We build forest trailers with cranes for farmers and small woodland owners. They want to fell edge trees and thinnings with the crane that loads their timber, so we need a felling head to sell with it.

1. A hydraulic felling grapple with a chain saw and a tilt joint. It grips a standing stem, saws it off, lays it down and then works as a log grapple. We expect to build 60 a year.
2. It cuts stems up to 500 mm in one pass and carries 500 kg.
3. The arms open to at least 800 mm and still hold a single 40 mm stem.
4. It tilts through 100 degrees and gives way to a falling stem.
5. It turns at least 120 degrees each way under the crane.
6. On level ground it leaves a stump of 100 mm at most.
7. Everything below the crane's link weighs no more than 230 kg. Width with open arms is at most 1.15 m.
8. The crane's link takes a 30 mm pin. Oil comes at 190 to 250 bar and 50 to 80 l/min. There are lines for turning and for grip open and close, plus one saw pressure line, one return and one drain. There is no electric supply.
9. Owners swap it for other tools without spanners. Our tools carry M16 screws on a 173 mm circle.
10. A burst hose must not release the stem. When the operator lets go, the bar returns under cover by itself. The chain runs at 40 m/s at most, with guarding against a thrown chain.
11. It works in grit, bark and snow, and is greased with an ordinary gun. Chain oil lasts 80 cuts.
12. Our cost aim is EUR 6,500 each, with no more than EUR 3,000 of special tooling.
13. We are a general steel fabricator with cutting, forming, machining, welding and painting. Local firms supply castings, forgings, mouldings, heat treatment, plating and hydraulics.

---

## What the head has to withstand

The full load is 500 kg, or 4.9 kN. With a 209 kg head, 7.0 kN hangs from the crane's link. The cylinders load the structure far harder. A 63 mm bore gives 59 kN at 190 bar and 78 kN at 250 bar (3,117 mm² × 25 MPa). I size pins, eyes and cheeks for 78 kN.

The tilt only has to raise an empty head. About 120 kg at an assumed 0.35 m from the pivot needs 0.41 kNm.

## Main choices

| Question | Chosen | Weighed against it | Why the other loses |
|---|---|---|---|
| Moving two arms | One cylinder between them, two links | One cylinder per arm | Unlinked arms let the stem wander sideways, and a 500 mm stem leaves the saw only 17 mm at the bar holder |
| Tilting | Cylinder with a float valve | Helical rotary actuator | Its friction resists being driven backwards, so it would fight the falling stem |
| Saw lines | Outside the rotator | Rotator with five passages | 120° each way doesn't need the dearer rotator |
| Bringing the bar home | Small accumulator | Another crane line | The crane offers only one saw pressure line |
| Frame | Cut, folded and welded plate | Steel casting | Patterns would use up the tooling money at 60 a year |

## Getting the saw past a 500 mm stem

The saw's axis stands beside the stem. A 500 mm stem held in the arms lies from 175 to 675 mm off that axis. The bar holder ends at 158 mm, which leaves 17 mm there. On a 590 mm bar a new chain would reach 679 mm and leave 4 mm at the nose, too little for an irregular stem. The bar is therefore 640 mm long, and the saw box is 50 mm longer to match. A new chain reaches 729 mm, so the reserve at the nose is 54 mm.

Seen from the axis, the stem covers 72° (2 × asin(250/425)). The bar swings 88°, which leaves room for its own width. The saw box is turned 22° from square, so the parked bar leans back out of the stem's place.

The bar hangs under its holder, with its middle 68 mm above the skirt's lower edge. That sets the stump height. The motor end reaches 501 mm to the side, about as far as the open narrow arm at 490 mm. The wide arm reaches 520 mm on the other side.

The 10 cm³ motor carries the sprocket on its shaft. At 80 l/min it turns at 8,000 rpm at most. Twelve teeth at 20.5 mm per drive link then give 33 m/s.

The bar swings on a crossed roller bearing round the same axis, so chain tension doesn't change with the swing. A 32/16 cylinder pulls it out at 80 bar. The accumulator on its other side pushes it home at 13 to 27 bar.

## Arms that close together

The grip cylinder runs from the wide arm's pivot pin to a lever on the narrow arm. Two links turn the wide arm the opposite way. The 136 mm stroke takes the opening from 920 to 30 mm.

The cylinder bears on the middle of the wide arm's pin. Half of 78 kN acts on each bush, 80 mm inside the frame plate. Without counting any relief from the arm, that is 3.1 kNm. A 35 mm pin would see about 740 MPa, so this pin is 45 mm and sees about 350 MPa, against a yield point of about 650 MPa when quenched and tempered. The narrow arm's pin stays at 35 mm, waisted to 30 mm where the grip rod passes. By the same sum the waist sees about 570 MPa (39 kN × 39 mm = 1.5 kNm). Its true load and fatigue have to be worked out before release; if it fails, the pin needs a stronger steel, for the closed grip's rod passes only about 1 mm from the waist.

A double pilot-operated check valve sits directly on the cylinder, so no hose lies between it and the held oil.

## A tilt that lets go

The tilt cylinder hangs inside the tilt frame and pushes on lugs behind the pivot. Its lever is 48 mm with the head upright and 40 mm with it dropped.

With the arms fully open, pressure in the open line rises to 170 bar. A sequence valve then feeds the tilt cylinder and the head comes up. Saw pressure opens a detented float valve, and the head can follow the stem down. No further line and no wire is needed.

The cylinder is much stronger than the lift requires. I accept that because both cylinders then share one gland, one piston and one set of seals. Upright, the frames meet on two pads 2 mm before the piston reaches the gland.

The cheeks step outward by 34 mm, which makes room for the valve block between the right cheek and the tilt cylinder. The cylinder's push stretches the cheeks and tries to straighten that step, so each cheek has a rib across it.

## Effort at each joint

| Joint | Needed | Given |
|---|---|---|
| Rotator | Carry 7.0 kN; turn an 8 m, 500 kg log (2,670 kg m²) | 45 kN; 830 Nm, or 0.3 rad/s² |
| Tilt | 0.41 kNm | 2.4 kNm dropped, 2.9 kNm upright, at 190 bar |
| Arms together | 1.5 kNm (4.9 kN at 0.3 m) | 2.0 kNm at the closed end, 4.3 kNm round a 240 mm stem |
| Bar swing | Feed the chain; to be tested | 95 Nm at the end, 320 Nm at most |
| Chain | Cut; to be tested | 30 Nm ideal (10 cm³ × 19 MPa / 2π) |

At 250 bar, each 35 × 25 mm bush in a tilt cylinder eye carries 39 kN, or 45 MPa. That load comes with the head at rest on its pads, where wrapped bronze takes about 120 MPa. Lifting needs 10 kN (0.41 kNm / 40 mm), or 6 MPa, against about 40 MPa when moving.

## Materials and making

| Pieces | Material | Process and what it asks |
|---|---|---|
| Grapple frame, cheeks, saw box, lugs | S355 | Laser, brake, weld; pivot holes reamed in line afterwards |
| Arm plates, arm ribs, links | Wear steel, 450 HB | Laser cut flat; no bends |
| Bush housings | S355 | Turned from hollow bar; seats finished after welding |
| Main pins | 42CrMo4 | Turned, induction hardened, ground |
| Covers, oil tank | S235 | Thin sheet and box section |
| Cylinder barrels, rods | S355 | Barrels honed after the port bosses are welded; rods ground and chromed |
| Glands, pistons | Ductile iron | Turned from cast bar in one chucking |
| Swing hub, valve block | C45 | Turned; milled, drilled and reamed |

High-strength plate would make the frame lighter. S355 costs less, and the estimate of 209 kg is inside the 230 kg limit. If the weighed head is over, the frame must change to the stronger plate.

I buy the rotator, motor, saw bar, chain, feed cylinder, swing bearing, valves, accumulator, oil pump, bushes, seals and hoses.

## Hoses through a moving joint

The grip lines pass through the rotator. Saw pressure, return and drain loop outside it and enter a rubber-edged window in the tilt frame's sloping back. They need free length there, because they slide as the head drops. They mustn't be what ends the turn, for the rotator could tear them off. A stop between its stator and rotor must act after 120° and before 135° each way; its strength has to be worked out for a turning log. Chain oil passes through a ring groove in the swing hub, so no oil line swings with the bar.

## Building and servicing

1. Weld and ream the frames, then press in the bushes.
2. Fit the wide arm with its links, the grip cylinder and the narrow arm. The lever pin goes in before the pivot pins.
3. Fit the feed cylinder, swing hub, holder, motor, sprocket, bar and chain.
4. Pin the tilt cylinder's rod to the grapple, lower the tilt frame over it, then fit the two tilt pins and the cylinder's upper pin.
5. Add the accumulator, hitch, rotator and hoses.

The arm pins are drawn upward by a thread in their tops, because the saw box lies below. Sixteen nipples serve the joints. The hitch hooks onto a 30 mm bar and is locked by a 30 mm pin with a linch pin. The hoses part at quick couplings.

## Check against the brief

The model that follows still lacks the rotator's stop, and it can't be released without it.

| Target | Verdict |
|---|---|
| 500 mm cut | Met on a round stem with a new chain, with 54 mm reserve at the nose and 17 mm at the holder; not met on an irregular one that stands out further |
| 500 kg | Met on grip torque; holding a sawn stem upright and weld life to be tested |
| 800 mm opening, 40 mm stem | Met: 920 and 30 mm |
| 100° tilt, gives way | Not met: the joint allows 100°, but the empty head doesn't drop that far; following a stem to be tested |
| 120° turn each way | Met: the saw hoses allow 135°, and the stop must leave 120° |
| 100 mm stump | Met: about 64 mm |
| 230 kg | 209 kg by estimate with rotator and hitch; to be weighed with the stop |
| 1.15 m width | Met: 1.02 m |
| Crane pin, oil and lines | Pin and lines met: 30 mm bore, four rotator ports for turning and grip, three saw couplings. Oil: saw motor sized for 250 bar and 80 l/min, grip and tilt cylinders for 250 bar; pressure ratings of rotator and couplings, and the flow that the grip lines can take, to be confirmed before release |
| Tool change, 173 mm circle | Met: no spanner; four M16 screws on the circle |
| Burst hose | Check valve fitted on the cylinder; to be tested |
| Bar returns by itself | To be tested |
| 40 m/s chain | Met: 33 m/s |
| Thrown chain | Guard and catcher fitted; to be tested |
| Grit and greasing | Nipples fitted; wear, and bark and snow packing into the saw box, to be tested |
| 80 cuts of oil | Met: about 0.64 l at 6 ml a cut gives over 100 |
| EUR 6,500; EUR 3,000 tooling | Not costed, so both sums must be worked out from suppliers' prices before release; served by S355 plate, shared cylinder parts, the two-passage rotator and no castings made to pattern |

The weak spots are my own trade-offs. A 500 mm stem that stands out more than 54 mm at the nose or 17 mm at the holder may need a second cut, and for that the arms would have to let go of a half-sawn tree. How far real stems stand out has to be measured before release. If it is more, the bar must be longer again or the saw's axis further off, and either takes some of the 21 kg still free. The head drops by weight alone, so empty it should hang at an estimated 63 to 85°, short of its full travel. Driving it down takes a further valve, which the model still lacks and which must go in before release unless the buyer is content with 90°, to which the operator should be able to turn the empty head by pressing it onto a level log. The ends of the cheek rib's welds are the first place to fit strain gauges.

design.py (build123d, millimetres) builds the pieces and their assembly, and ends with product, the parts list, where each made piece names the folder of its shop programs. Its other words: bodies: what moves as one, the first standing still; joins: how the copies of a body hold; joints: a tree, each at 0 in the pose drawn; stops: copies that meet at the end of a range; loops: pins that close a linkage; couples: gears, screws, belts and cables; cables: drawn only; order: each copy with the way it comes from, and how far; show: about six seconds of the product at work; stands: false if it is held, hung or bolted down; mounted: what a wall, door or bench holds; part_of: the larger machine; carries: the load of its use; yearly: how many are made in a year; spec: the ratings, loads, sizes and flows of such a product; drives: what moves each axis; tools: tool points with their payload. Part 1 of 4:

FILE: design.py
"""Hydraulic felling grapple with chain saw and tilt joint, under a crane's rotator.

The stem stands toward -x; the saw's motor is at -y."""

import math

from build123d import *


# ---------------------------------------------------------------- fits and threads
PIN_D = 35
PIN_PLAY = 0.06                                 # H7/e7
PIN_R = (PIN_D - PIN_PLAY) / 2
BUSH_D, BUSH_L, BUSH_SUNK = 39, 25, 1           # perforated bronze bush
WIDE_PIN_D, WIDE_BUSH_D = 45, 50                # the grip cylinder bears on the middle of the wide arm's pin
WIDE_PIN_R = (WIDE_PIN_D - 0.1) / 2             # H7/d8
LONG_BUSH_L, GREASE_SEAL = 60, (42, 4)          # a pivot boss is sealed at its nipple's end, so the grease leaves through the bush
LEAD = 1                                        # lead-in of pins and bores
WELD_PLAY = 0.2
END_PLAY = 0.5
THRUST_T = 2                                    # bronze washers, picked from 1 to 3 thick to suit the welded gap
SIDE_PLAY = THRUST_T + END_PLAY
PITCH = {6: 1, 8: 1.25, 10: 1.5, 12: 1.75, 16: 2}
CLEAR = {6: 6.6, 8: 9, 10: 11, 16: 17.5}
# ISO 1179 ports: major diameter, pitch, tap drill, length of the stub
G14, G38, G12 = (13.157, 1.337, 11.8, 12), (16.662, 1.337, 15.25, 12), (20.955, 1.814, 19.1, 14)
CARTRIDGE, PLUG = (20, 1.5, 18.5, 10), (8, 1, 7, 8)             # M20x1.5 valve cavity and DIN 906 plug

# ---------------------------------------------------------------- axes
ROTATOR_X = 120
TILT_AT = (253, 277)                            # x, z
GRIP_Z = 340                                    # middle plane of the arms
NARROW_AT, WIDE_AT = (0, -215), (50, 215)
NARROW_ANGLE = 3
SAW_AT = (-38, -365)
BOX_ANGLE = 22                                  # the saw box runs back from its motor end
BAR_PARKED = 72
ROTATOR_RANGE, TILT_RANGE, SWING_RANGE = 135, 100, 88          # the rotator turns as far each way as the saw hoses let it

# ---------------------------------------------------------------- grapple frame
FRAME_T, FRAME_BEND = 10, 18
FRAME_GAP = 112                                 # from the middle plane to each plate
FRAME_OUT = FRAME_GAP + FRAME_T
FRAME_BACK, SHOULDER_X, FOOT_X = 188, 124, 112
FRAME_WAIST, FRAME_NECK = 165, 200              # half widths of the back and of the plates' roots
FRAME_FRONT, POST_X, POST_T, POST_Y = -27, -20, 12, (-99, 51)
POST_FACE, POST_SHOULDER = POST_X - POST_T, 6   # the post's shoulders set the gap between the plates
POST_NOTCH = (POST_Y[0] + POST_SHOULDER - WELD_PLAY, POST_Y[1] - POST_SHOULDER + WELD_PLAY)
FRAME_PLAN = [(POST_X, POST_NOTCH[0]), (FRAME_FRONT, POST_NOTCH[0]), (FRAME_FRONT, POST_Y[0] - 3), (-38, -128, 20), (-38, -257, 42), (72, -257, 35), (96, -FRAME_NECK), (220, -FRAME_NECK),
              (220, FRAME_NECK), (98, FRAME_NECK), (98, 258, 30), (-38, 258, 50), (-38, 125, 40), (FRAME_FRONT, POST_Y[1] + 3), (FRAME_FRONT, POST_NOTCH[1]), (POST_X, POST_NOTCH[1])]
SHOULDER_T = (SHOULDER_X + GRIP_Z + FRAME_OUT) / math.sqrt(2)
TILT_STOP, TILT_STOP_AT = (30, 36, 4), (-211, 106)              # pads on the shoulder, which the cheeks meet with the head upright
HOSE_GATES, HOSE_GATE = [(54, -112), (54, -22)], 40            # up the foot, y; for the grip hoses
TRIM_T, TRIM_LIP = 2, 4                         # rubber on the edges that hoses pass
FLAG_T, FLAG_R, FLAG_TIP, FLAG_REACH, FLAG_SPIGOT = 6, 26, 12, 36, 28
OUTER_LUG_T, OUTER_LUG_R = 12, 36
INNER_LUG_T, INNER_LUG_R = 15, 33
INNER_LUG_REACH, INNER_LUG_KNEE = 40, (-31, 93, 100)            # it reaches up the shoulder, which lies along its pull; the knee leaves the saw hoses their way
TILT_LEVER, TILT_LEVER_ANGLE = 70, -17

# ---------------------------------------------------------------- arms and links
ARM_T, RIB_T = 12, 6
NARROW_IN, WIDE_IN = 51, 92                     # inner faces of the plates, from the middle plane
LEVER_PIN, LINK_PIN = (73, -23), (-80, -4)
NARROW_PLAN = [(-311, 286), (-320, 284), (-329, 122, 300), (-172, -78, 190), (10, -42, 200), (119, -69, 36), (104, 26, 36),
               (-5, 40, 60), (-70, 20, 90), (-164, 60, 200), (-247, 152, 300)]
NARROW_RIB = [(-309, 240), (-315, 240), (-314, 120, 250), (-170, -69, 190), (-42, -46), (-40, -2, 6), (-92, -4, 100), (-214, 54, 200)]
WIDE_PLAN = [(-447, -193), (-384, -52, 240), (-190, 16, 130), (-98, -38, 90), (38, -38, 37), (38, 36, 37), (-205, 100, 190),
             (-422, -22, 240), (-456, -192)]
WIDE_RIB = [(-435, -141), (-362, -10, 240), (-172, 20, 30), (-112, 56), (-112, 70), (-205, 93, 190), (-412, -20, 220), (-440, -139)]
SPACER_W, SPACER_H, SPACER_R = 25, 25, 4
NARROW_SPACER_AT, NARROW_SPACER_ANGLE, WIDE_SPACER_AT = (-150, 4), -25, (-150, 4)
FORK_ROOT = WIDE_SPACER_AT[0] + SPACER_W / 2
FORK_PLAN = [(FORK_ROOT, -16), (-98, -38, 60), (38, -38, 37), (38, 37, 37), (-15, 37, 60), (FORK_ROOT, 14)]
NARROW_BOSS_D, WIDE_BOSS_D, BOSS_IN = 56, 60, 31
BOSS_OUT = FRAME_GAP - SIDE_PLAY
GUARD_D, GUARD_BORE, GUARD_L, GUARD_SEAT, GUARD_ANGLE = 19, 15.5, 15, 25.5, -65
NIPPLE_Z = (BOSS_IN + NARROW_IN) / 2
LINK_L, LINK_T, LINK_EYE_D = 428, 10, 54
LINK_NIPPLE_ANGLE = 45                          # off the line of pull, where the eye bends least
LINK_EYE_L = WIDE_IN - NARROW_IN - ARM_T - 2 * END_PLAY
LINK_Z = (WIDE_IN + NARROW_IN + ARM_T) / 2
# The link bows round both pivot bosses. Its hollow edges run out along the eyes' rims, and its ends are bevelled and welded through to the eyes.
LINK_PLAN = [(0, -23), (90, -23, 300), (364, 5, 45), (408, -23, 25), (LINK_L, -25), (LINK_L, 24), (358, 52, 100), (170, 25, 300), (66, 8, 60), (18, 24, 30), (0, 25)]
HEAD_D, HEAD_T, WASHER_T = 46, 6, 4
ROD_PIN_HEAD_T = 3                              # it swings past the hose ends under the valve block
LINK_PIN_NECK = 20

# ---------------------------------------------------------------- grip and tilt cylinders, along z from the base pin
BORE, BARREL_D, ROD_D = 63, 73, 36
ROD_R = (ROD_D - 0.1) / 2                       # under its chrome
SLEEVE_D, SLEEVE_FLAT = 55, 24
WIDE_SLEEVE_D, WIDE_SLEEVE_FLAT = 64, 29
LONG_SLEEVE, SHORT_SLEEVE = 2 * (NARROW_IN - END_PLAY), 2 * (BOSS_IN - END_PLAY)
BASE_T, BASE_SPIGOT = 8, 8
PISTON_L, PISTON_NOSE, PISTON_SEAL = 40, 14, (24, 30, 26)       # seal groove from, to, radius
GUIDE_RINGS, GUIDE_RING = (16, 32.4), (5.6, 1.5)                # where their grooves begin; width and thickness
GLAND_L, GLAND_IN, GLAND_NOSE = 38, 32, 8
GLAND_THREAD, GLAND_THREAD_L = (66, 1.5), 13
ROD_THREAD, ROD_STUB = (22, 1.5), 25
ROD_SEAL, WIPER_L, SEAL_R = (21, 28), 5, 22
ORING_BORE, ORING_CORD, ORING_GROOVE = 59, 2.5, (10.2, 14.8)
BACKUP_T = 1.3                                  # a ring on the O-ring's air side
SPANNER_R, SPANNER_D, SPANNER_DEEP = 28, 5, 5
PORT_D, PORT_H, PORT_SPIGOT, PORT_BORE, PORT_BEVEL = 24, 22, 10, 6, 5
GRIP_SHUT, GRIP_STROKE = 364, 136               # between the pins
TILT_SHUT, TILT_STROKE = 257, 109               # the frames meet 2 before the piston meets the gland
GRIP_VALVE, GRIP_VALVE_PORTS = (90, 44, 30), (36, 58)           # on the grip cylinder's port bosses

# ---------------------------------------------------------------- tilt frame; s runs down its slope and t across it
CHEEK_T, CHEEK_BEND = 10, 22
CHEEK_HIGH, CHEEK_LOW = 108, 142                # outer faces above and below the joggle
JOGGLE = (-215, -142)                           # s
FRONT_T, REAR_T = SHOULDER_T + TILT_STOP[2], 587                # t of the cheek's sloping edges
TOP_Z, TOP_T, TOP_X, REAR_X = 623, 16, (13, 200), 344
# The middle tooth stands over the post's face, and the others just clear a stem of 500 radius.
TEETH = [(POST_FACE, 0), (-18, 26), (-34, 52), (-23, 77), (-42, 102), (-30, 124), (-52, 148), (-46, 152), (12, 118)]
# a rib along the front edge of each cheek carries the tilt cylinder's pull over the joggle, and runs out beside the boss; s, y
CHEEK_RIB_T, CHEEK_RIB_BACK, CHEEK_RIB = 10, 3, [(10, -127), (-90, -109, 100), (-150, -84, 60), (-215, -62, 40), (-290, -94)]
CYLINDER_PIN_AT = (142, 574)
FRONT_PLATE, FRONT_PLATE_T = [(21, 605), (44, 538), (72, 514)], 6
BACK_PLATE_T, BACK_PLATE_FROM, BACK_PLATE_TO = 6, -288, 378
SPANNER_SLOT = (-70, 462, 100, 22)              # y, z, length, width, behind the valve block's top
HOSE_WINDOW = [(-258, -88, 20), (-215, -88, 17), (-140, -122, 17), (-112, -122, 17), (-112, 34, 17), (-258, 34, 20)]       # s, y
TILT_BOSS_D, TILT_BOSS_L = 52, 28               # short, so that its bush lies near the cheek's plane
CYLINDER_LUG_T, CYLINDER_LUG_R, CYLINDER_LUG_W = 12, 32, 96
INNER_LUG_Y = LONG_SLEEVE / 2 + END_PLAY
TILT_BOSS_Y = CHEEK_LOW - TILT_BOSS_L
OUTER_LUG_Y = CHEEK_LOW + SIDE_PLAY
KEEPER_X, KEEPER_Z, KEEPER_SCREW = (86, 200), (550, 598), 100
SOCKET, SOCKET_X, SOCKET_H = (60, 70, 4), 168, 46
SIDE_GUARD, SIDE_GUARD_T, SIDE_GUARD_H = [(348, 426), (292, 426), (292, 328), (342, 328)], 4, 56
HOOK_AT, HOOK_D, HOOK_LEG, HOOK_BEND, HOOK_TOE = (304, 304), 6, 32, 9, 12
# the sloping cover
COVER_S, COVER_T, COVER_Y, COVER_SHEET, COVER_FLANGE = (-267, -170), (459, 568), 224, 3, 26
COVER_FOOT = -132                               # the lower wall stands beyond the joggle
COVER_SCREWS_T, COVER_SLOT = (471, 545), (510, 556)             # two screws in the upper flange; the third at the start of the lower one's slot
CHEEK_HOLE_D, CHEEK_HOLES, JOGGLE_HOLE = 8, [(-254, 440), (-240, 574)], (-170, 574)     # s, t; spare holes round the cover
ACC_D, ACC_L, ACC_NECK, ACC_Y = 86, 96, 33, -174
ACC_S = sum(COVER_S) / 2
# chain oil tank
TANK_SECTION, TANK_WALL, TANK_S, TANK_T = (140, 40), 3, (-262, -118), 508
TANK_TOP_T, TANK_BOTTOM_T = 6, 12
TANK_Y = CHEEK_HIGH - CHEEK_T - TANK_SECTION[1] / 2
FILLER_S, FILLER_D, FILLER_L, FILLER_SPIGOT = -232, 30, 15, 26
TANK_OUTLET_T = -38
# valve block
BLOCK_SIZE = (87, 70, 70)
BLOCK_AT = (REAR_X - BACK_PLATE_T - BLOCK_SIZE[0], -130, 380)
GALLERY_X = {"tank": 16.5, "pilot": 32, "cap": 45.5, "open": 68}
RELIEF_Y, TANK_PORT_Y, FLOAT_Y, CAVITY_Z, GALLERY_D, CROSS_D, PILOT_D = 16.5, 23, 48, 36, 8, 6, 4
CAVITY_MOUTH, CAVITY_TAP, CAVITY_CORE, CAVITY_CONE = 22.5, 12.5, 20, 60         # seal cone; depths of thread and tap drill; angle of the cones
TWO_WAY, FOUR_WAY = [(16, 30)], [(16, 35), (14, 50), (12, 59)]                  # H8 lands: diameter, depth of their drills
REAM_STOCK, REAM_SHORT, SEAL_LAND = 0.5, 0.5, 6
ORIFICE_D = 2.2                                 # in the sequence valve's nose: the head rises in one to two seconds
BLOCK_SCREWS_Z = (11, 60)
BLOCK_REBATE = (10, 5)                          # width and depth; the inner lug's nose swings through it

# ---------------------------------------------------------------- quick hitch and rotator
HITCH_T, HITCH_Y, HITCH_X = 12, 100, (18, 226)
HITCH_PCD = 173                                 # rotator flange: four of its six M16 places are used
HITCH_BAR_AT, HITCH_PIN_AT, HITCH_D, HITCH_PLAY = (45, 688), (195, 676), 30, 0.4
HITCH_R = (HITCH_D - PIN_PLAY) / 2
HITCH_SIDE = [(16, TOP_Z), (226, TOP_Z), (236, 690, 12), (222, 710, 12), (16, 714, 24)]
HITCH_SLOT = (118, 661, 90)
HOOK_PLATE_T, HOOK_PLAY, HEAD_Z = 15, 2, 716
HOOK_PLAN = [(28, HEAD_Z), (28, 652, 10), (222, 648, 22), (218, HEAD_Z)]
HEAD_PLATE = (176, 184)
LINCH_Y, LINCH_D = 117.2, 6
DOWEL_D, DOWEL_L, DOWEL_OUT = 6, 16, 4          # a spring pin keeps the hitch pin from turning
ROTOR_Z, ROTOR_D, ROTOR_H, EAR_AT, EAR_H, ROTOR_PORT_Z = HEAD_Z + HITCH_T, 124, 66, 50, 45, 36
STATOR_Z, STATOR_D, STATOR_H, HANGER_Z, HANGER_R, HANGER_PIN = 800, 166, 105, 205, 34, 30
STATOR_PORTS = [(x, y, STATOR_H) for x in (-46, 46) for y in (-14, 14)]        # turn left and right, grip close and open
JUMPER_R, JUMPER_BEND, JUMPER_DIP, FERRULE = 100, 88, 35, 18    # the short hose on each side of the rotator
CRANE_COUPLINGS, CRANE_Z = [(196, -70), (232, -30), (244, 20)], 1300            # the crane's tip holds them
COUPLING_L = 150

# ---------------------------------------------------------------- saw box; u runs back and v along it, from the saw's axis
BOX_FRONT, BOX_BACK, BOX_END, BOX_KINK, BOX_TIP = -100, 143, -88, 465, (-8, 756)
BOX_T, BOX_BEND = 6, 8
FLOOR_Z, ROOF_Z = 46, 149                       # faces toward the bar
ROOF_TOP = ROOF_Z + BOX_T
SKIRT_T, SKIRT_R, SKIRT_NOSE = 6, 88, (34, 30)
BEAM_T, BEAM_BEND, BEAM_X, BEAM_Y, REAR_BEAM_U = 6, 12, (-15, 101), 243, 22
POT_R, POT_T, POT_OPEN = 80, 6, 55
SEAT_Z, SEAT_T = 108, 14
FLOOR_HOLE, BOLT_ACCESS = 140, 32
SHOT_GUARD_U, SHOT_GUARD_T = (15, 107), 8
WINDOWS_V, WINDOW, WINDOW_Z = (14, 136), (86, 52, 22), 102
BACK_COVER_T, BACK_COVER_Z, BACK_COVER_LIP = 3, 50, 18
LIP_NOTCH_V, LIP_NOTCH = 319, (8, 32)          # for the feed cylinder's banjo: depth, length
BACK_COVER_SCREWS = [(-62, 75), (75, 118), (428, 64)]
HOOD_Z, HOOD_FRONT, HOOD_V, HOOD_SIDE_U = 268, 17, 67, 52
LID_X, LID_Y, LID_FLANGE, LID_H, LID_T = (128, 218), (217, 309), 26, 20, 3
NOSE_ACCESS, LID_HOLE = 36, 10                  # over the parked bar's nose
ROOF_SLOTS = [(92, 273, 44, 28), (96, 307, 40, 28), (52, 116, 30, 26)]      # u, v, length, width, for ports and oil line
PUMP_AT, PUMP_SIZE, PUMP_FOOT, PUMP_SCREWS = (50, 400), (40, 60, 32), (76, 8), (31, 22)

# ---------------------------------------------------------------- saw unit; x runs along the bar
MOTOR_SPIGOT, MOTOR_BOLTS, MOTOR_FLANGE_T, MOTOR_SHAFT = 80, 109, 14, 20        # ISO 3019-2 80 A2
MOTOR_Z = SEAT_Z + SEAT_T
MOTOR_PORTS = {"pressure": (116, 56, G12), "return": (116, 92, G12), "drain": (116, 125, G38), "feed": (78, 52, G14), "pump": (78, 82, G14), "tank": (78, 112, G14)}
MOTOR_BLOCK, MOTOR_BLOCK_AT, MOTOR_BLOCK_V = (76, 100), (97, 89), 30
BEARING = (70, 100, 13)                         # crossed roller ring 7013
HUB_SEAT, NECK_D = BEARING[1] - 0.03, BEARING[0] + 0.02         # N7 and m5
HUB_Z, HUB_D, HUB_GAP, HUB_SCREWS_R, HUB_SCREWS = 90, 150, 0.3, 57, 8
NECK_BORE, NECK_END, CLIP_T, CLIP_GROOVE = 52, 83, 2.5, 67      # DIN 471 70
INNER_SHOULDER, OUTER_SHOULDER = 76, 92         # each clears the other ring
# Chain oil passes from the motor seat into a ring groove in the hub's top, between two O-rings
OIL_RING_R, OIL_GROOVE, OIL_SLOT, OIL_SEALS, OIL_SEAL_GROOVE, OIL_IN_ANGLE = 66, (3, 2), 4, (120, 140), (3.4, 1.7), 30
HOLDER_T, HOLDER_L, HOLDER_W, HOLDER_CORNER, LEVER_ROOT, LEVER_R = 15, 156, 45, 20, 67, 17
HOLDER_Z = HUB_Z - HOLDER_T
PAD_T, BAR_T, CLAMP_T = 4, 6, 5
BAR_Z = HOLDER_Z - PAD_T - BAR_T / 2
BAR_TAIL, BAR_L, BAR_NOSE, BAR_BELLY = 76, 640, 30, (280, 43, 500)
NOSE_X = BAR_TAIL + BAR_L - BAR_NOSE
BAR_BOLTS, BAR_SLOT = (98, 138), 10             # harvester bar tail with a 10 mm slot
PAD_X, PAD_W = (59, 152), 29
PEG_AT, PEG_D, SLIDER_D, SLIDER_H, TENSION_Z = (112, -18), 8, 18, 18, 9
PEG_TRAVEL = (-3, 10)                           # from a new chain: in, to get it on, and out as it wears
TENSION_LUG, TENSION_X, CATCHER_X, CATCHER_D, CATCHER_L = (24, 20, 10), 150, -59, 16, 16
OIL_AT = (92, -18)                              # on the side where the chain runs out to the nose
SPROCKET_R, SPROCKET_TEETH, SPROCKET_T, SPROCKET_HUB = 36, 12, 10, 21           # 0.404 inch chain
END_WASHER = (30, 5)
SPROCKET_Z = BAR_Z - SPROCKET_T / 2
CHAIN_H, CHAIN_W, KERF, CUTTERS = 7, 5.6, 9, 36
FEED_LEVER, FEED_LEVER_ANGLE, FEED_ANCHOR = 100, -30, (100, 345)                # in the box
FEED_EYE, FEED_PIN, FEED_BARREL, FEED_ROD = 24, 16, 40, 16
FEED_Z = HUB_Z + END_PLAY + FEED_EYE / 2
FEED_HOME, FEED_STROKE, FEED_PISTON, FEED_HEAD = 36, 134, 20, 24
FEED_SPARE, PARK_U = 3, 62                      # the bar parks with a screw in its lever against the shot guard, before the stroke ends
FEED_PORTS = (38, 72)
ANCHOR_D = 32


# ================================================================ places
def polar(r, degrees, about=(0, 0)):
    return (about[0] + r * math.cos(math.radians(degrees)), about[1] + r * math.sin(math.radians(degrees)))


def heading(a, b):
    return math.degrees(math.atan2(b[1] - a[1], b[0] - a[0]))


def opposite(a, b, c):
    """The angle of a triangle that lies opposite side c."""
    return math.degrees(math.acos((a * a + b * b - c * c) / (2 * a * b)))


def slope(s, t):
    """x and z of a place on the tilt frame."""
    return ((t + s) / math.sqrt(2), (t - s) / math.sqrt(2))


def in_box(x, y):
    return polar(math.dist(SAW_AT, (x, y)), heading(SAW_AT, (x, y)) + BOX_ANGLE)


LEVER_AT = polar(math.hypot(*LEVER_PIN), heading((0, 0), LEVER_PIN) + NARROW_ANGLE, NARROW_AT)
GRIP_L = math.dist(WIDE_AT, LEVER_AT)
LINK_ANGLE = heading(WIDE_AT, LEVER_AT) - opposite(GRIP_L, math.hypot(*LINK_PIN), LINK_L)
LINK_AT = polar(math.hypot(*LINK_PIN), LINK_ANGLE, WIDE_AT)
WIDE_ANGLE = (LINK_ANGLE - heading((0, 0), LINK_PIN)) % 360
GRIP_RANGE = [opposite(math.dist(NARROW_AT, WIDE_AT), math.hypot(*LEVER_PIN), GRIP_L) - opposite(math.dist(NARROW_AT, WIDE_AT), math.hypot(*LEVER_PIN), end)
              for end in (GRIP_SHUT + GRIP_STROKE, GRIP_SHUT)]
TILT_EYE_AT = polar(TILT_LEVER, TILT_LEVER_ANGLE, TILT_AT)
TILT_L = math.dist(CYLINDER_PIN_AT, TILT_EYE_AT)
FEED_EYE_AT = polar(FEED_LEVER, FEED_LEVER_ANGLE)
FEED_L = math.dist(FEED_ANCHOR, FEED_EYE_AT)
LEVER_ON_HOLDER = polar(FEED_LEVER, FEED_LEVER_ANGLE - BOX_ANGLE - BAR_PARKED)

SIDE = Plane.XZ                                 # x and z as seen from the viewer; extrudes toward -y
SLOPE = Plane((0, 0, 0), x_dir=(1, 0, -1), z_dir=(1, 0, 1))     # s, y, t
NARROW = Location((*NARROW_AT, GRIP_Z), (0, 0, NARROW_ANGLE))
WIDE = Location((*WIDE_AT, GRIP_Z), (0, 0, WIDE_ANGLE))
LINK = Location((*LINK_AT, GRIP_Z), (0, 0, heading(LINK_AT, LEVER_AT)))
GRIP = Location(Plane((*WIDE_AT, GRIP_Z), x_dir=(0, 0, -1), z_dir=(*polar(1, heading(WIDE_AT, LEVER_AT)), 0)))
TILT = Location(Plane((CYLINDER_PIN_AT[0], 0, CYLINDER_PIN_AT[1]), x_dir=(0, 1, 0),
                      z_dir=(TILT_EYE_AT[0] - CYLINDER_PIN_AT[0], 0, TILT_EYE_AT[1] - CYLINDER_PIN_AT[1])))
BOX = Location((*SAW_AT, 0), (0, 0, -BOX_ANGLE))
SWING = Location((*SAW_AT, 0), (0, 0, BAR_PARKED))
FEED = BOX * Location((*FEED_ANCHOR, FEED_Z), (0, 0, heading(FEED_ANCHOR, FEED_EYE_AT)))
BLOCK = Location(BLOCK_AT)
ROTOR = Location((ROTATOR_X, 0, ROTOR_Z))
UP, DOWN, REAR, FORE, FAR, NEAR = (0, 0, 1), (0, 0, -1), (1, 0, 0), (-1, 0, 0), (0, 1, 0), (0, -1, 0)
ON_FLOOR = (Align.CENTER, Align.CENTER, Align.MIN)


def aim(origin, z_dir, x_dir=None):
    return Location(Plane(origin, x_dir=x_dir, z_dir=z_dir))


def across(at, y, side=-1, x_dir=REAR):
    """A place on a crosswise axis through x, z, at y on that side, facing outward."""
    return aim((at[0], side * y, at[1]), (0, side, 0), x_dir)


# ================================================================ sketches
def outline(corners, plane=Plane.XY):
    """A polygon of corners (x, y) or (x, y, radius)."""
    with BuildSketch(plane) as sketch:
        with BuildLine():
            points, ends = [Vector(c[:2]) for c in corners], []
            for k, corner in enumerate(corners):
                a, b = ((points[j % len(points)] - points[k]).normalized() for j in (k - 1, k + 1))
                radius, half = (corner[2] if len(corner) > 2 else 0), math.radians(a.get_angle(b)) / 2
                ends.append([points[k] + way * radius / math.tan(half) for way in (a, b)])
                if radius:
                    ThreePointArc(ends[k][0], points[k] + (a + b).normalized() * radius * (1 / math.sin(half) - 1), ends[k][1])
            for k in range(len(points)):
                Line(ends[k - 1][1], ends[k][0])
        make_face()
    return sketch.sketch


def wrap(circles, plane=Plane.XY):
    """The outline of a string laid anticlockwise round circles (x, y, radius)."""
    ways = [heading(a, b) - math.degrees(math.acos((a[2] - b[2]) / math.dist(a[:2], b[:2]))) for a, b in zip(circles, circles[1:] + circles[:1])]
    with BuildSketch(plane) as sketch:
        with BuildLine():
            for k, (x, y, r) in enumerate(circles):
                if r:
                    CenterArc((x, y), r, ways[k - 1], (ways[k] - ways[k - 1]) % 360)
                following = circles[(k + 1) % len(circles)]
                Line(polar(r, ways[k], (x, y)), polar(following[2], ways[k], following))
        make_face()
    return sketch.sketch


def beside(points, gap):
    """The same line of corners, gap to its left."""
    ways = [heading(a, b) for a, b in zip(points, points[1:])]
    turns = [(a, (b - a + 180) % 360 - 180) for a, b in zip(ways[:1] + ways, ways + ways[-1:])]
    return [(*polar(gap / math.cos(math.radians(turn / 2)), way + turn / 2 + 90, p), turn) for p, (way, turn) in zip(points, turns)]


def strip(points, t, bend, plane=Plane.XY):
    """The section of a bent plate: one face runs through the points, the metal lies to their left."""
    face = [(x, y, (bend + t if turn > 0 else bend) * bool(turn)) for x, y, turn in beside(points, 0)]
    other = [(x, y, (bend if turn > 0 else bend + t) * bool(turn)) for x, y, turn in beside(points, t)]
    return outline(face + other[::-1], plane)


def half_section(profile):
    """Corners (r, z) of a round piece."""
    return outline(profile, Plane.XZ)


def tube_profile(d, bore, length, edge=0.5):
    r, b = d / 2, bore / 2
    return [(b + LEAD / 2, 0), (r - edge, 0), (r, edge), (r, length - edge), (r - edge, length), (b + LEAD / 2, length), (b, length - LEAD / 2), (b, LEAD / 2)]


def drilled(d, depth):
    """The half section of a drilled hole that goes down from z = 0, with the drill's point."""
    return [(0, 0), (d / 2, 0), (d / 2, -depth), (0, -depth - 0.3 * d)]


def bores(stages):
    """A hole of several stages (diameter, depth), each drilled to its point, or tapped (diameter, depth, "tap")."""
    with BuildPart() as room:
        for d, depth, *tapped in stages:
            revolve(half_section([(0, 0), (d / 2, 0), (d / 2, -depth), (0, -depth)] if tapped else drilled(d, depth)), Axis.Z)
    return room.part


def port(thread):
    major, pitch, core, stub = thread
    return [(major, stub + 2, "tap"), (core, stub + 5)]


def tapped(d, depth):
    return [(d, depth, "tap"), (round(d - PITCH[d] + 0.04, 1), depth + 3 * PITCH[d])]


# ================================================================ grapple frame
FRAME_SIDE = [(-60, GRIP_Z - FRAME_OUT), (FOOT_X, GRIP_Z - FRAME_OUT), (FRAME_BACK, GRIP_Z - FRAME_OUT + FRAME_BACK - FOOT_X),
              (FRAME_BACK, GRIP_Z + FRAME_OUT - FRAME_BACK + SHOULDER_X), (SHOULDER_X, GRIP_Z + FRAME_OUT), (-60, GRIP_Z + FRAME_OUT)]
FLAG_SCREWS = [(x + FLAG_REACH, y) for x, y in (NARROW_AT, WIDE_AT)]
TILT_FLAG_ANGLE = 165
FOOT = Plane((FOOT_X, 0, GRIP_Z - FRAME_OUT), x_dir=(1, 0, 1), z_dir=(-1, 0, 1))


def make_grapple_frame():
    """One plate folded into a C: top, shoulder, back, foot, bottom."""
    zone = (FRAME_BEND + FRAME_T) * math.tan(math.radians(22.5))
    with BuildPart() as frame:
        extrude(strip(FRAME_SIDE, FRAME_T, FRAME_BEND, SIDE), 300, both=True)
        extrude(outline(FRAME_PLAN), 500, mode=Mode.INTERSECT)
        # shoulder and foot narrow to the back
        waist = []
        for root, end, inward in ((FRAME_SIDE[1], FRAME_SIDE[2], 135), (FRAME_SIDE[4], FRAME_SIDE[3], 225)):
            run, way = math.dist(root, end) - zone, heading(root, end)
            face = Plane((root[0], 0, root[1]), x_dir=(end[0] - root[0], 0, end[1] - root[1]), z_dir=(polar(1, inward)[0], 0, polar(1, inward)[1]))
            for side in (1, -1):
                extrude(outline([(zone, side * FRAME_NECK), (run, side * FRAME_WAIST), (run, side * FRAME_NECK)], face), FRAME_T, both=True, mode=Mode.SUBTRACT)
            waist.append([polar(reach, inward, polar(run, way, root)) for reach in (2 * FRAME_T, -4 * FRAME_T)])
        for side in (1, -1):
            extrude(outline(waist[0] + waist[1][::-1], SIDE.offset(side * FRAME_WAIST)), 100, dir=(0, -side, 0), mode=Mode.SUBTRACT)
        for at, d in ((NARROW_AT, PIN_D), (WIDE_AT, WIDE_PIN_D)):
            with Locations((*at, GRIP_Z)):
                Cylinder(d / 2, 2 * FRAME_OUT, mode=Mode.SUBTRACT)
        with Locations(*[(*at, GRIP_Z + FRAME_OUT) for at in FLAG_SCREWS]):
            Hole(5, FRAME_T)
        with BuildSketch(FOOT):
            with Locations(*HOSE_GATES):
                Circle(HOSE_GATE / 2)
        extrude(amount=FRAME_T, mode=Mode.SUBTRACT)
    return frame.part


def make_post():
    with BuildPart() as post:
        with BuildSketch():
            Rectangle(POST_Y[1] - POST_Y[0], 2 * FRAME_GAP)
            Rectangle(POST_Y[1] - POST_Y[0] - 2 * POST_SHOULDER, 2 * FRAME_OUT)
        extrude(amount=POST_T)
    return post.part


def make_tilt_stop():
    with BuildPart() as pad:
        with BuildSketch():
            RectangleRounded(*TILT_STOP[:2], 4)
        extrude(amount=TILT_STOP[2])
    return pad.part


def lug_root():
    """Where a lug meets the frame's back and foot, from the tilt axis."""
    corner = FRAME_SIDE[2]
    corners = [(FRAME_BACK, FRAME_SIDE[3][1] - 12), (*corner, FRAME_BEND + FRAME_T), polar(82, 225, corner)]
    return [(c[0] - TILT_AT[0], c[1] - TILT_AT[1], *c[2:]) for c in corners]


def make_outer_lug():
    with BuildPart() as lug:
        root = lug_root()
        extrude(outline(root + [(root[2][0] + 5, root[2][1] - 5), (OUTER_LUG_R, -42, 36), (OUTER_LUG_R, 15, 36), (root[0][0] + 10, root[0][1])]), OUTER_LUG_T, dir=UP)
        Hole(PIN_D / 2)
        with Locations(polar(FLAG_REACH, TILT_FLAG_ANGLE)):
            Hole(5)
    return lug.part


def make_inner_lug():
    """Carries the pivot pin's inner end and the tilt cylinder's rod"""
    eye = polar(TILT_LEVER, TILT_LEVER_ANGLE)
    with BuildPart() as lug:
        bend = (FRAME_SIDE[3][0] - TILT_AT[0], FRAME_SIDE[3][1] - TILT_AT[1])
        top, (corner, foot) = polar(INNER_LUG_REACH, 135, bend), lug_root()[1:]
        nose = eye[0] + INNER_LUG_R
        extrude(outline([top, (*bend, FRAME_BEND + FRAME_T), corner, foot, (foot[0] + 5, foot[1] - 5), (nose, eye[1] - INNER_LUG_R - 1, INNER_LUG_R),
                         (nose, eye[1] + INNER_LUG_R - 6, INNER_LUG_R), INNER_LUG_KNEE, (top[0] + 7, top[1] + 7)]), INNER_LUG_T, dir=UP)
        with Locations((0, 0), eye):
            Hole(PIN_D / 2)
    return lug.part


# ================================================================ saw box
WALL_LINE = [(BOX_BACK, BOX_END), (BOX_BACK, BOX_KINK), BOX_TIP, (BOX_FRONT, BOX_TIP[1])]
WALL_EDGE = [WALL_LINE[0], *[(*p, BOX_BEND + BOX_T) for p in WALL_LINE[1:3]], WALL_LINE[3]]


def beam_kink(u, x):
    """Where a line along the box at u meets the grapple's crosswise line at x."""
    return (u, (x - SAW_AT[0] - u * math.cos(math.radians(BOX_ANGLE))) / math.sin(math.radians(BOX_ANGLE)))


BEAM_LINE = [in_box(BEAM_X[1], BEAM_Y), in_box(BEAM_X[0], BEAM_Y), beam_kink(-POT_R - BEAM_T, BEAM_X[0]), (-POT_R - BEAM_T, -4)]
REAR_BEAM_LINE = [in_box(BEAM_X[1] - BEAM_T, BEAM_Y - BEAM_T), beam_kink(REAR_BEAM_U, BEAM_X[1] - BEAM_T), (REAR_BEAM_U, math.sqrt(POT_R**2 - REAR_BEAM_U**2))]
BEAM_H = GRIP_Z - FRAME_OUT - ROOF_TOP
LID_SCREWS = [(sum(LID_X) / 2, LID_Y[0] - LID_FLANGE + 10), (sum(LID_X) / 2, LID_Y[1] + LID_FLANGE - 10)]
PUMP_HOLES = [(PUMP_AT[0] + way * PUMP_SCREWS[0], PUMP_AT[1] + way * PUMP_SCREWS[1]) for way in (-1, 1)]


def on_bar(x):
    """Where the parked bar's centre line lies in the box."""
    return polar(x, BAR_PARKED + BOX_ANGLE)


def make_floor():
    with BuildPart() as floor:
        extrude(outline(WALL_EDGE + [(BOX_FRONT, BOX_END, SKIRT_R)]), BOX_T, dir=UP)
        Hole(FLOOR_HOLE / 2)
        with Locations(*map(on_bar, BAR_BOLTS)):
            Hole(BOLT_ACCESS / 2)
    return floor.part


def make_roof():
    with BuildPart() as roof:
        beam = [in_box(65, BEAM_Y), *[(*p, BEAM_BEND + BEAM_T) for p in BEAM_LINE[1:3]], BEAM_LINE[3]]
        extrude(outline(WALL_EDGE + beam + [(SHOT_GUARD_U[0], 0), (SHOT_GUARD_U[0], BOX_END)]), BOX_T, dir=UP)
        Hole(POT_R + WELD_PLAY / 2)
        with Locations(FEED_EYE_AT):
            Hole(13)                            # for the feed pin's key
        with Locations(FEED_ANCHOR):
            Hole(FEED_PIN / 2 + 0.25)
        with Locations(on_bar(NOSE_X)):
            Hole(NOSE_ACCESS / 2)
        with Locations(*[in_box(*at) for at in LID_SCREWS], *PUMP_HOLES):
            Hole(3)
        with BuildSketch():
            for u, v, length, width in ROOF_SLOTS:
                with Locations((u, v)):
                    SlotOverall(length, width)
        extrude(amount=BOX_T, mode=Mode.SUBTRACT)
    return roof.part


def windows():
    with BuildSketch(Plane.YZ.offset(BOX_BACK)) as sketch:
        with Locations(*[(v, WINDOW_Z) for v in WINDOWS_V]):
            RectangleRounded(*WINDOW)
    return sketch.sketch


BACK_SCREWS = [aim((BOX_BACK + BACK_COVER_T, v, z), REAR) for v, z in BACK_COVER_SCREWS]


def make_box_wall():
    with BuildPart() as wall:
        extrude(strip(WALL_LINE, BOX_T, BOX_BEND, Plane.XY.offset(FLOOR_Z)), ROOF_Z - FLOOR_Z, dir=UP)
        extrude(windows(), BOX_T, both=True, mode=Mode.SUBTRACT)
        with Locations(*BACK_SCREWS):
            Hole(3, BACK_COVER_T + BOX_T)
    return wall.part


def make_skirt():
    run, rise = SKIRT_NOSE
    with BuildPart() as skirt:
        extrude(strip([WALL_LINE[3], (BOX_FRONT, BOX_END), WALL_LINE[0]], SKIRT_T, SKIRT_R - SKIRT_T), FLOOR_Z - BOX_T, dir=UP)
        extrude(outline([(BOX_BACK - run, 0), (BOX_BACK, 0), (BOX_BACK, rise)], Plane.XZ), 200, both=True, mode=Mode.SUBTRACT)
        extrude(outline([(BOX_TIP[1] - run, 0), (BOX_TIP[1], 0), (BOX_TIP[1], rise)], Plane.YZ), 200, both=True, mode=Mode.SUBTRACT)
    return skirt.part


def make_shot_guard():
    with BuildPart() as guard:
        Box(SHOT_GUARD_U[1] - SHOT_GUARD_U[0], ROOF_Z - FLOOR_Z, SHOT_GUARD_T, align=Align.MIN)
    return guard.part


def make_front_beam():
    with BuildPart() as beam:
        extrude(strip(BEAM_LINE, BEAM_T, BEAM_BEND), BEAM_H, dir=UP)
    return beam.part


def make_rear_beam():
    with BuildPart() as beam:
        extrude(strip(REAR_BEAM_LINE, BEAM_T, BEAM_BEND), BEAM_H, dir=UP)
    return beam.part


def make_motor_pot():
    """Rolled, and open toward the hood for the motor's bent end."""
    with BuildPart() as pot:
        with BuildSketch(Plane.XZ.rotated((0, 0, POT_OPEN))):
            with Locations((POT_R - POT_T, 0)):
                Rectangle(POT_T, GRIP_Z - FRAME_OUT - MOTOR_Z, align=Align.MIN)
        revolve(axis=Axis.Z, revolution_arc=360 - 2 * POT_OPEN)
    return pot.part


SEAT_PROFILE = [(NECK_BORE / 2 + 0.5, NECK_END), (NECK_D / 2 - 1, NECK_END), (NECK_D / 2, NECK_END + 1), (NECK_D / 2, HUB_Z - CLIP_T - 0.1),
                (CLIP_GROOVE / 2, HUB_Z - CLIP_T - 0.1), (CLIP_GROOVE / 2, HUB_Z), (NECK_D / 2, HUB_Z), (NECK_D / 2, HUB_Z + BEARING[2]),
                (INNER_SHOULDER / 2, HUB_Z + BEARING[2]), (INNER_SHOULDER / 2, SEAT_Z), (POT_R - 1, SEAT_Z), (POT_R, SEAT_Z + 1), (POT_R, MOTOR_Z - 1), (POT_R - 1, MOTOR_Z),
                (MOTOR_SPIGOT / 2 + 1, MOTOR_Z), (MOTOR_SPIGOT / 2, MOTOR_Z - 1), (MOTOR_SPIGOT / 2, MOTOR_Z - 8), (NECK_BORE / 2, MOTOR_Z - 8), (NECK_BORE / 2, NECK_END + 0.5)]
MOTOR_HOLES = [(0, way * MOTOR_BOLTS / 2) for way in (-1, 1)]
OIL_IN, OIL_IN_HOLE = polar(OIL_RING_R, OIL_IN_ANGLE), [(6, 8, "tap"), (5, SEAT_T + 2)]


def make_motor_seat():
    """Takes the motor's spigot above and the swing bearing on its neck below."""
    with BuildPart() as seat:
        revolve(half_section(SEAT_PROFILE), Axis.Z)
        with Locations(*MOTOR_HOLES):
            Hole(5)
        with Locations((*OIL_IN, MOTOR_Z)):
            add(bores(OIL_IN_HOLE), mode=Mode.SUBTRACT)
    return seat.part


ANCHOR_L = HUB_Z - FLOOR_Z
ANCHOR_TOP = FEED_Z + FEED_EYE / 2 + END_PLAY
POST_PROFILE = [(0, 0), (ANCHOR_D / 2 - 1, 0), (ANCHOR_D / 2, 1), (ANCHOR_D / 2, ANCHOR_L - 1), (ANCHOR_D / 2 - 1, ANCHOR_L), (0, ANCHOR_L)]
POST_HOLE = tapped(12, 21)
ANCHOR_PROFILE = tube_profile(ANCHOR_D, FEED_PIN + 0.5, ROOF_Z - ANCHOR_TOP, 1)


def make_anchor_post():
    with BuildPart() as post:
        revolve(half_section(POST_PROFILE), Axis.Z)
        with Locations((0, 0, ANCHOR_L)):
            add(bores(POST_HOLE), mode=Mode.SUBTRACT)
    return post.part


def make_anchor_sleeve():
    with BuildPart() as sleeve:
        revolve(half_section(ANCHOR_PROFILE), Axis.Z)
    return sleeve.part


def make_back_cover():
    """Lies on the box's back, with a lip over the roof and the hood over the motor."""
    out, t = BOX_BACK + BACK_COVER_T, BACK_COVER_T
    relief, lip_z = 2 * t, ROOF_TOP + 2 * t
    with BuildPart() as cover:
        extrude(strip([(out, BACK_COVER_Z), (out, HOOD_Z), (HOOD_FRONT, HOOD_Z)], t, t, SIDE.offset(-BOX_END)), HOOD_V - BOX_END, dir=FAR)
        extrude(strip([(out, BACK_COVER_Z), (out, lip_z), (out - BACK_COVER_LIP, lip_z)], t, t, SIDE.offset(-HOOD_V - relief)), BOX_KINK - HOOD_V - 2 * relief, dir=FAR)
        with Locations((BOX_BACK, HOOD_V, BACK_COVER_Z)):
            Box(t, relief, ROOF_TOP - t - BACK_COVER_Z, align=Align.MIN)
        extrude(windows(), t, both=True, mode=Mode.SUBTRACT)
        with BuildSketch(Plane.XY.offset(lip_z)):
            with Locations((out - BACK_COVER_LIP, LIP_NOTCH_V)):
                RectangleRounded(2 * LIP_NOTCH[0], LIP_NOTCH[1], 4)
        extrude(amount=-t, mode=Mode.SUBTRACT)
        with Locations(*BACK_SCREWS):
            Hole(CLEAR[6] / 2, t)
    return cover.part


def make_hood_side():
    with BuildPart() as side:
        low, high = ROOF_TOP + 3, HOOD_Z - BACK_COVER_T
        extrude(outline([(HOOD_SIDE_U, low, 5), (BOX_BACK, low), (BOX_BACK, high, BACK_COVER_T), (HOOD_SIDE_U, high)]), BACK_COVER_T, dir=UP)
    return side.part


def make_roof_lid():
    """Over the opening through which the bar's nose is greased."""
    a, b = LID_Y
    with BuildPart() as lid:
        line = [(a - LID_FLANGE, 0), (a, 0), (a, LID_H - LID_T), (b, LID_H - LID_T), (b, 0), (b + LID_FLANGE, 0)]
        extrude(strip(line, LID_T, LID_T, Plane.YZ.offset(LID_X[0])), LID_X[1] - LID_X[0], dir=REAR)
        with Locations(*LID_SCREWS):
            Hole(CLEAR[6] / 2)
        with Locations(polar(NOSE_X, BAR_PARKED, SAW_AT)):
            Hole(LID_HOLE / 2)
    return lid.part


# ================================================================ arms and links
def make_narrow_plate():
    with BuildPart() as plate:
        extrude(outline(NARROW_PLAN), ARM_T, dir=UP)
        with Locations((0, 0), LEVER_PIN):
            Hole((NARROW_BOSS_D + WELD_PLAY) / 2)
    return plate.part


def make_narrow_rib():
    with BuildPart() as rib:
        extrude(outline(NARROW_RIB), RIB_T, dir=UP)
    return rib.part


def make_wide_plate():
    with BuildPart() as plate:
        extrude(outline(WIDE_PLAN), ARM_T, dir=UP)
        Hole((WIDE_BOSS_D + WELD_PLAY) / 2)
        with Locations(LINK_PIN):
            Hole(PIN_D / 2)
    return plate.part


def make_wide_rib():
    with BuildPart() as rib:
        extrude(outline(WIDE_RIB), RIB_T, dir=UP)
    return rib.part


def make_fork_plate():
    with BuildPart() as plate:
        extrude(outline(FORK_PLAN), ARM_T, dir=UP)
        Hole((WIDE_BOSS_D + WELD_PLAY) / 2)
        with Locations(LINK_PIN):
            Hole(LINK_PIN_NECK / 2)
    return plate.part


def spacer(half):
    with BuildPart() as bar:
        with BuildSketch():
            RectangleRounded(SPACER_W, SPACER_H, SPACER_R)
        extrude(amount=half, both=True)
    return bar.part


def make_narrow_spacer():
    return spacer(NARROW_IN)


def make_wide_spacer():
    return spacer(WIDE_IN)


PIVOT_BOSS_L, LEVER_BOSS_L, WIDE_BOSS_L = BOSS_OUT - BOSS_IN, NARROW_IN + ARM_T - BOSS_IN, BOSS_OUT - NARROW_IN
WIDE_NIPPLE_Z = WIDE_BOSS_L / 2                 # between its two bushes


SEAL_SEAT = [(GREASE_SEAL[0] / 2 + 0.5, 0), (GREASE_SEAL[0] / 2, 0.5), (GREASE_SEAL[0] / 2, GREASE_SEAL[1]), (BUSH_D / 2, GREASE_SEAL[1])]
PIVOT_BOSS_PROFILE = SEAL_SEAT[:1] + tube_profile(NARROW_BOSS_D, BUSH_D, PIVOT_BOSS_L)[1:-1] + SEAL_SEAT[:0:-1]
LEVER_BOSS_PROFILE = tube_profile(NARROW_BOSS_D, BUSH_D, LEVER_BOSS_L)
WIDE_BOSS_PROFILE = tube_profile(WIDE_BOSS_D, WIDE_BUSH_D, WIDE_BOSS_L)
LINK_EYE_PROFILE = tube_profile(LINK_EYE_D, BUSH_D, LINK_EYE_L)


def boss(profile, nipple_z, seat=False):
    """A bush housing, with a tapped hole toward +x for its grease nipple and a spot face for the nipple's guard."""
    r = max(profile)[0]
    with BuildPart() as housing:
        revolve(half_section(profile), Axis.Z)
        with Locations(aim((r, 0, nipple_z), REAR)):
            Hole(3, r)
        if seat:
            with Locations(aim((GUARD_SEAT, 0, nipple_z), REAR)):
                Cylinder((GUARD_D + WELD_PLAY) / 2, 5, align=ON_FLOOR, mode=Mode.SUBTRACT)
    return housing.part


def make_pivot_boss():
    return boss(PIVOT_BOSS_PROFILE, NIPPLE_Z - BOSS_IN, True)


def make_lever_boss():
    return boss(LEVER_BOSS_PROFILE, NIPPLE_Z - BOSS_IN, True)


def make_wide_boss():
    return boss(WIDE_BOSS_PROFILE, WIDE_NIPPLE_Z)


def make_link_eye():
    return boss(LINK_EYE_PROFILE, LINK_EYE_L / 2)


GUARD_PROFILE = tube_profile(GUARD_D, GUARD_BORE, GUARD_L)


def make_nipple_guard():
    with BuildPart() as guard:
        revolve(half_section(GUARD_PROFILE), Axis.Z)
    return guard.part


def make_link():
    with BuildPart() as link:
        extrude(outline(LINK_PLAN), LINK_T / 2, both=True)
        with Locations((0, 0), (LINK_L, 0)):
            Hole(LINK_EYE_D / 2)
    return link.part


# ================================================================ pins: the head or flag is above z = 0
def flag_pin_profile(length, r=PIN_R):
    neck = (FLAG_SPIGOT - WELD_PLAY) / 2
    return [(0, -length), (r - LEAD, -length), (r, 2 * LEAD - length), (r, 0), (neck, 0), (neck, FLAG_T - 1), (neck - 1, FLAG_T), (0, FLAG_T)]


def head_profile(r=PIN_R, t=HEAD_T):
    return [(r, 0), (HEAD_D / 2, 0), (HEAD_D / 2, t - 1), (HEAD_D / 2 - 1, t), (0, t)]


def headed_pin_profile(length, r=PIN_R, t=HEAD_T):
    return [(0, -length), (r - LEAD, -length), (r, 2 * LEAD - length), *head_profile(r, t)]


ARM_PIN_L, CYLINDER_PIN_L = 2 * FRAME_OUT, 2 * CHEEK_HIGH
TILT_PIN_L = OUTER_LUG_Y + OUTER_LUG_T - INNER_LUG_Y
LEVER_PIN_L = 2 * LINK_Z + LINK_EYE_L + END_PLAY
ROD_PIN_L = 2 * (INNER_LUG_Y + INNER_LUG_T) + END_PLAY
ROD_PIN_PROFILE = headed_pin_profile(ROD_PIN_L, t=ROD_PIN_HEAD_T)
LINK_PIN_L = WIDE_IN - NARROW_IN                # to its shoulder on the fork
LINK_PIN_THREAD = (LINK_PIN_L + ARM_T - 1, LINK_PIN_L + ARM_T + 21)
LINK_PIN_PROFILE = [(0, -LINK_PIN_THREAD[1]), (6.5, -LINK_PIN_THREAD[1]), (8, 1.5 - LINK_PIN_THREAD[1]), (8, -LINK_PIN_THREAD[0] - 3), (6.7, -LINK_PIN_THREAD[0] - 3),
                    (6.7, -LINK_PIN_THREAD[0]), (LINK_PIN_NECK / 2 - 0.5, -LINK_PIN_THREAD[0]), (LINK_PIN_NECK / 2 - 0.03, 1 - LINK_PIN_THREAD[0]),
                    (LINK_PIN_NECK / 2 - 0.03, -LINK_PIN_L), (PIN_R - 0.5, -LINK_PIN_L), (PIN_R, 1 - LINK_PIN_L), *head_profile()]
PIN_END_HOLE, CENTRE_HOLE = tapped(16, 25), [(8, 6)]
GREASE_DEPTH = FLAG_T + OUTER_LUG_Y + OUTER_LUG_T - (TILT_BOSS_Y + CHEEK_LOW) / 2
GREASE_WAY = 4
GREASE_HOLE = [(6, 8, "tap"), (5, GREASE_DEPTH + 2)]
KEY_AF, KEY_DEEP = 12, 6                        # hexagon socket that holds a headed pin
KEY_HOLE = [(KEY_AF, KEY_DEEP + 2)]
WAIST_D, WAIST_L, WAIST_FLANK = 30, 20, 7       # the grip rod passes the narrow arm's pin there when the arms close on the least stem
WAIST = [(r, along - ARM_PIN_L / 2) for r, along in ((PIN_R, -WAIST_L / 2 - WAIST_FLANK), (WAIST_D / 2, -WAIST_L / 2), (WAIST_D / 2, WAIST_L / 2), (PIN_R, WAIST_L / 2 + WAIST_FLANK))]


def arm_pin(r, waist=()):
    """The saw box lies under it, so it is drawn by the thread in its top."""
    profile = flag_pin_profile(ARM_PIN_L, r)
    with BuildPart() as pin:
        revolve(half_section([*profile[:3], *waist, *profile[3:]]), Axis.Z)
        with Locations((0, 0, FLAG_T)):
            add(bores(PIN_END_HOLE), mode=Mode.SUBTRACT)
    return pin.part


def make_arm_pin():
    return arm_pin(PIN_R, WAIST)


def make_wide_arm_pin():
    return arm_pin(WIDE_PIN_R)

def make_cylinder_pin():
    with BuildPart() as pin:
        revolve(half_section(flag_pin_profile(CYLINDER_PIN_L)), Axis.Z)
        with Locations(aim((0, 0, -CYLINDER_PIN_L), DOWN)):
            add(bores(CENTRE_HOLE), mode=Mode.SUBTRACT)
    return pin.part


def make_tilt_pin():
    with BuildPart() as pin:
        revolve(half_section(flag_pin_profile(TILT_PIN_L)), Axis.Z)
        with Locations((0, 0, FLAG_T)):
            add(bores(GREASE_HOLE), mode=Mode.SUBTRACT)
        with Locations(aim((0, 0, FLAG_T - GREASE_DEPTH), REAR)):
            Cylinder(GREASE_WAY / 2, PIN_D, mode=Mode.SUBTRACT)
    return pin.part


def headed_pin(profile, screw_at=None):
    top = profile[-1][1]
    with BuildPart() as pin:
        revolve(half_section(profile), Axis.Z)
        with Locations((0, 0, top)):
            add(bores(KEY_HOLE), mode=Mode.SUBTRACT)
        with BuildSketch(Plane.XY.offset(top)):
            RegularPolygon(KEY_AF / 2, 6, major_radius=False)
        extrude(amount=-KEY_DEEP, mode=Mode.SUBTRACT)
        if screw_at:
            with Locations(aim((0, 0, screw_at), DOWN)):
                add(bores(PIN_END_HOLE), mode=Mode.SUBTRACT)
    return pin.part


def make_lever_pin():
    return headed_pin(headed_pin_profile(LEVER_PIN_L), -LEVER_PIN_L)


def make_rod_pin():
    return headed_pin(ROD_PIN_PROFILE, -ROD_PIN_L)


def make_link_pin():
    return headed_pin(LINK_PIN_PROFILE)


def make_flag():
    with BuildPart() as flag:
        extrude(wrap([(0, 0, FLAG_R), (FLAG_REACH, 0, FLAG_TIP)]), FLAG_T, dir=UP)
        Hole(FLAG_SPIGOT / 2)
        with Locations((FLAG_REACH, 0)):
            Hole(CLEAR[10] / 2)
    return flag.part


def make_pin_washer():
    with BuildPart() as washer:
        Cylinder(HEAD_D / 2, WASHER_T, align=ON_FLOOR)
        Hole(CLEAR[16] / 2)
    return washer.part


# ================================================================ cylinders
def sleeve_profile(length, d=SLEEVE_D, bore=BUSH_D):
    return [(r, z - length / 2) for r, z in tube_profile(d, bore, length)]


def sleeve(length, d=SLEEVE_D, bore=BUSH_D, flat=SLEEVE_FLAT):
    """An eye along z: its flat toward -x is welded on, its nipple is toward +y."""
    with BuildPart() as eye:
        revolve(half_section(sleeve_profile(length, d, bore)), Axis.Z)
        with Locations((-flat - 5, 0, 0)):
            Box(10, d, length, mode=Mode.SUBTRACT)
        with Locations(aim((0, d / 2, 0), FAR)):
            Hole(3, d / 2)
    return eye.part


def make_long_sleeve():
    return sleeve(LONG_SLEEVE)


def make_short_sleeve():
    return sleeve(SHORT_SLEEVE)


def make_wide_sleeve():
    return sleeve(LONG_SLEEVE, WIDE_SLEEVE_D, WIDE_BUSH_D, WIDE_SLEEVE_FLAT)


BASE_PROFILE = [(0, 0), (BARREL_D / 2 - 4, 0), (BARREL_D / 2, 4), (BARREL_D / 2, BASE_T - 2), (BARREL_D / 2 - 2, BASE_T), (BORE / 2 - 0.1, BASE_T),
                (BORE / 2 - 0.1, BASE_T + BASE_SPIGOT - 0.5), (BORE / 2 - 0.6, BASE_T + BASE_SPIGOT), (0, BASE_T + BASE_SPIGOT)]


def make_cylinder_base():
    with BuildPart() as base:
        revolve(half_section(BASE_PROFILE), Axis.Z)
    return base.part


def barrel_length(stroke):
    return BASE_SPIGOT + PISTON_L + stroke + GLAND_IN


def barrel_ports(stroke):
    """Over the noses of piston and gland, where no ring or seal runs."""
    return (BASE_SPIGOT + PISTON_NOSE - PORT_SPIGOT / 2 + 1, barrel_length(stroke) - GLAND_IN + GLAND_NOSE - PORT_SPIGOT / 2)


def barrel_profile(stroke):
    length, r, b, m = barrel_length(stroke), BARREL_D / 2, BORE / 2, GLAND_THREAD[0] / 2
    root = length - GLAND_THREAD_L - 2
    return [(b, 0), (r - 2, 0), (r, 2), (r, length - 0.5), (r - 0.5, length), (m, length), (m, root), (b + 0.7, root), (b, root - 1.5)]


def barrel(stroke):
    with BuildPart() as tube:
        revolve(half_section(barrel_profile(stroke)), Axis.Z)
        with Locations(*[aim((0, BARREL_D / 2, z), FAR) for z in barrel_ports(stroke)]):
            Hole(PORT_SPIGOT / 2, 10)
    return tube.part


def make_grip_barrel():
    return barrel(GRIP_STROKE)


def make_tilt_barrel():
    return barrel(TILT_STROKE)


# Its foot is bevelled, and welded through to the round tube.
PORT_PROFILE = [(0, -3), (PORT_SPIGOT / 2 - 0.5, -3), (PORT_SPIGOT / 2 - 0.1, -2.5), (PORT_SPIGOT / 2 - 0.1, 0), (PORT_D / 2 - PORT_BEVEL, 0), (PORT_D / 2, PORT_BEVEL),
                (PORT_D / 2, PORT_H - 0.5), (PORT_D / 2 - 0.5, PORT_H), (0, PORT_H)]
PORT_HOLE = port(G38) + [(PORT_BORE, PORT_H + 4)]


def make_port_boss():
    with BuildPart() as stub:
        revolve(half_section(PORT_PROFILE), Axis.Z)
        with Locations((0, 0, PORT_H)):
            add(bores(PORT_HOLE), mode=Mode.SUBTRACT)
    return stub.part


LAND_R, NOSE_R, GUIDE_R = BORE / 2 - 0.04, 25, ROD_D / 2
ORING_R = BORE / 2 - 0.8 * ORING_CORD
GLAND_THREAD_Z = GLAND_IN - GLAND_THREAD_L
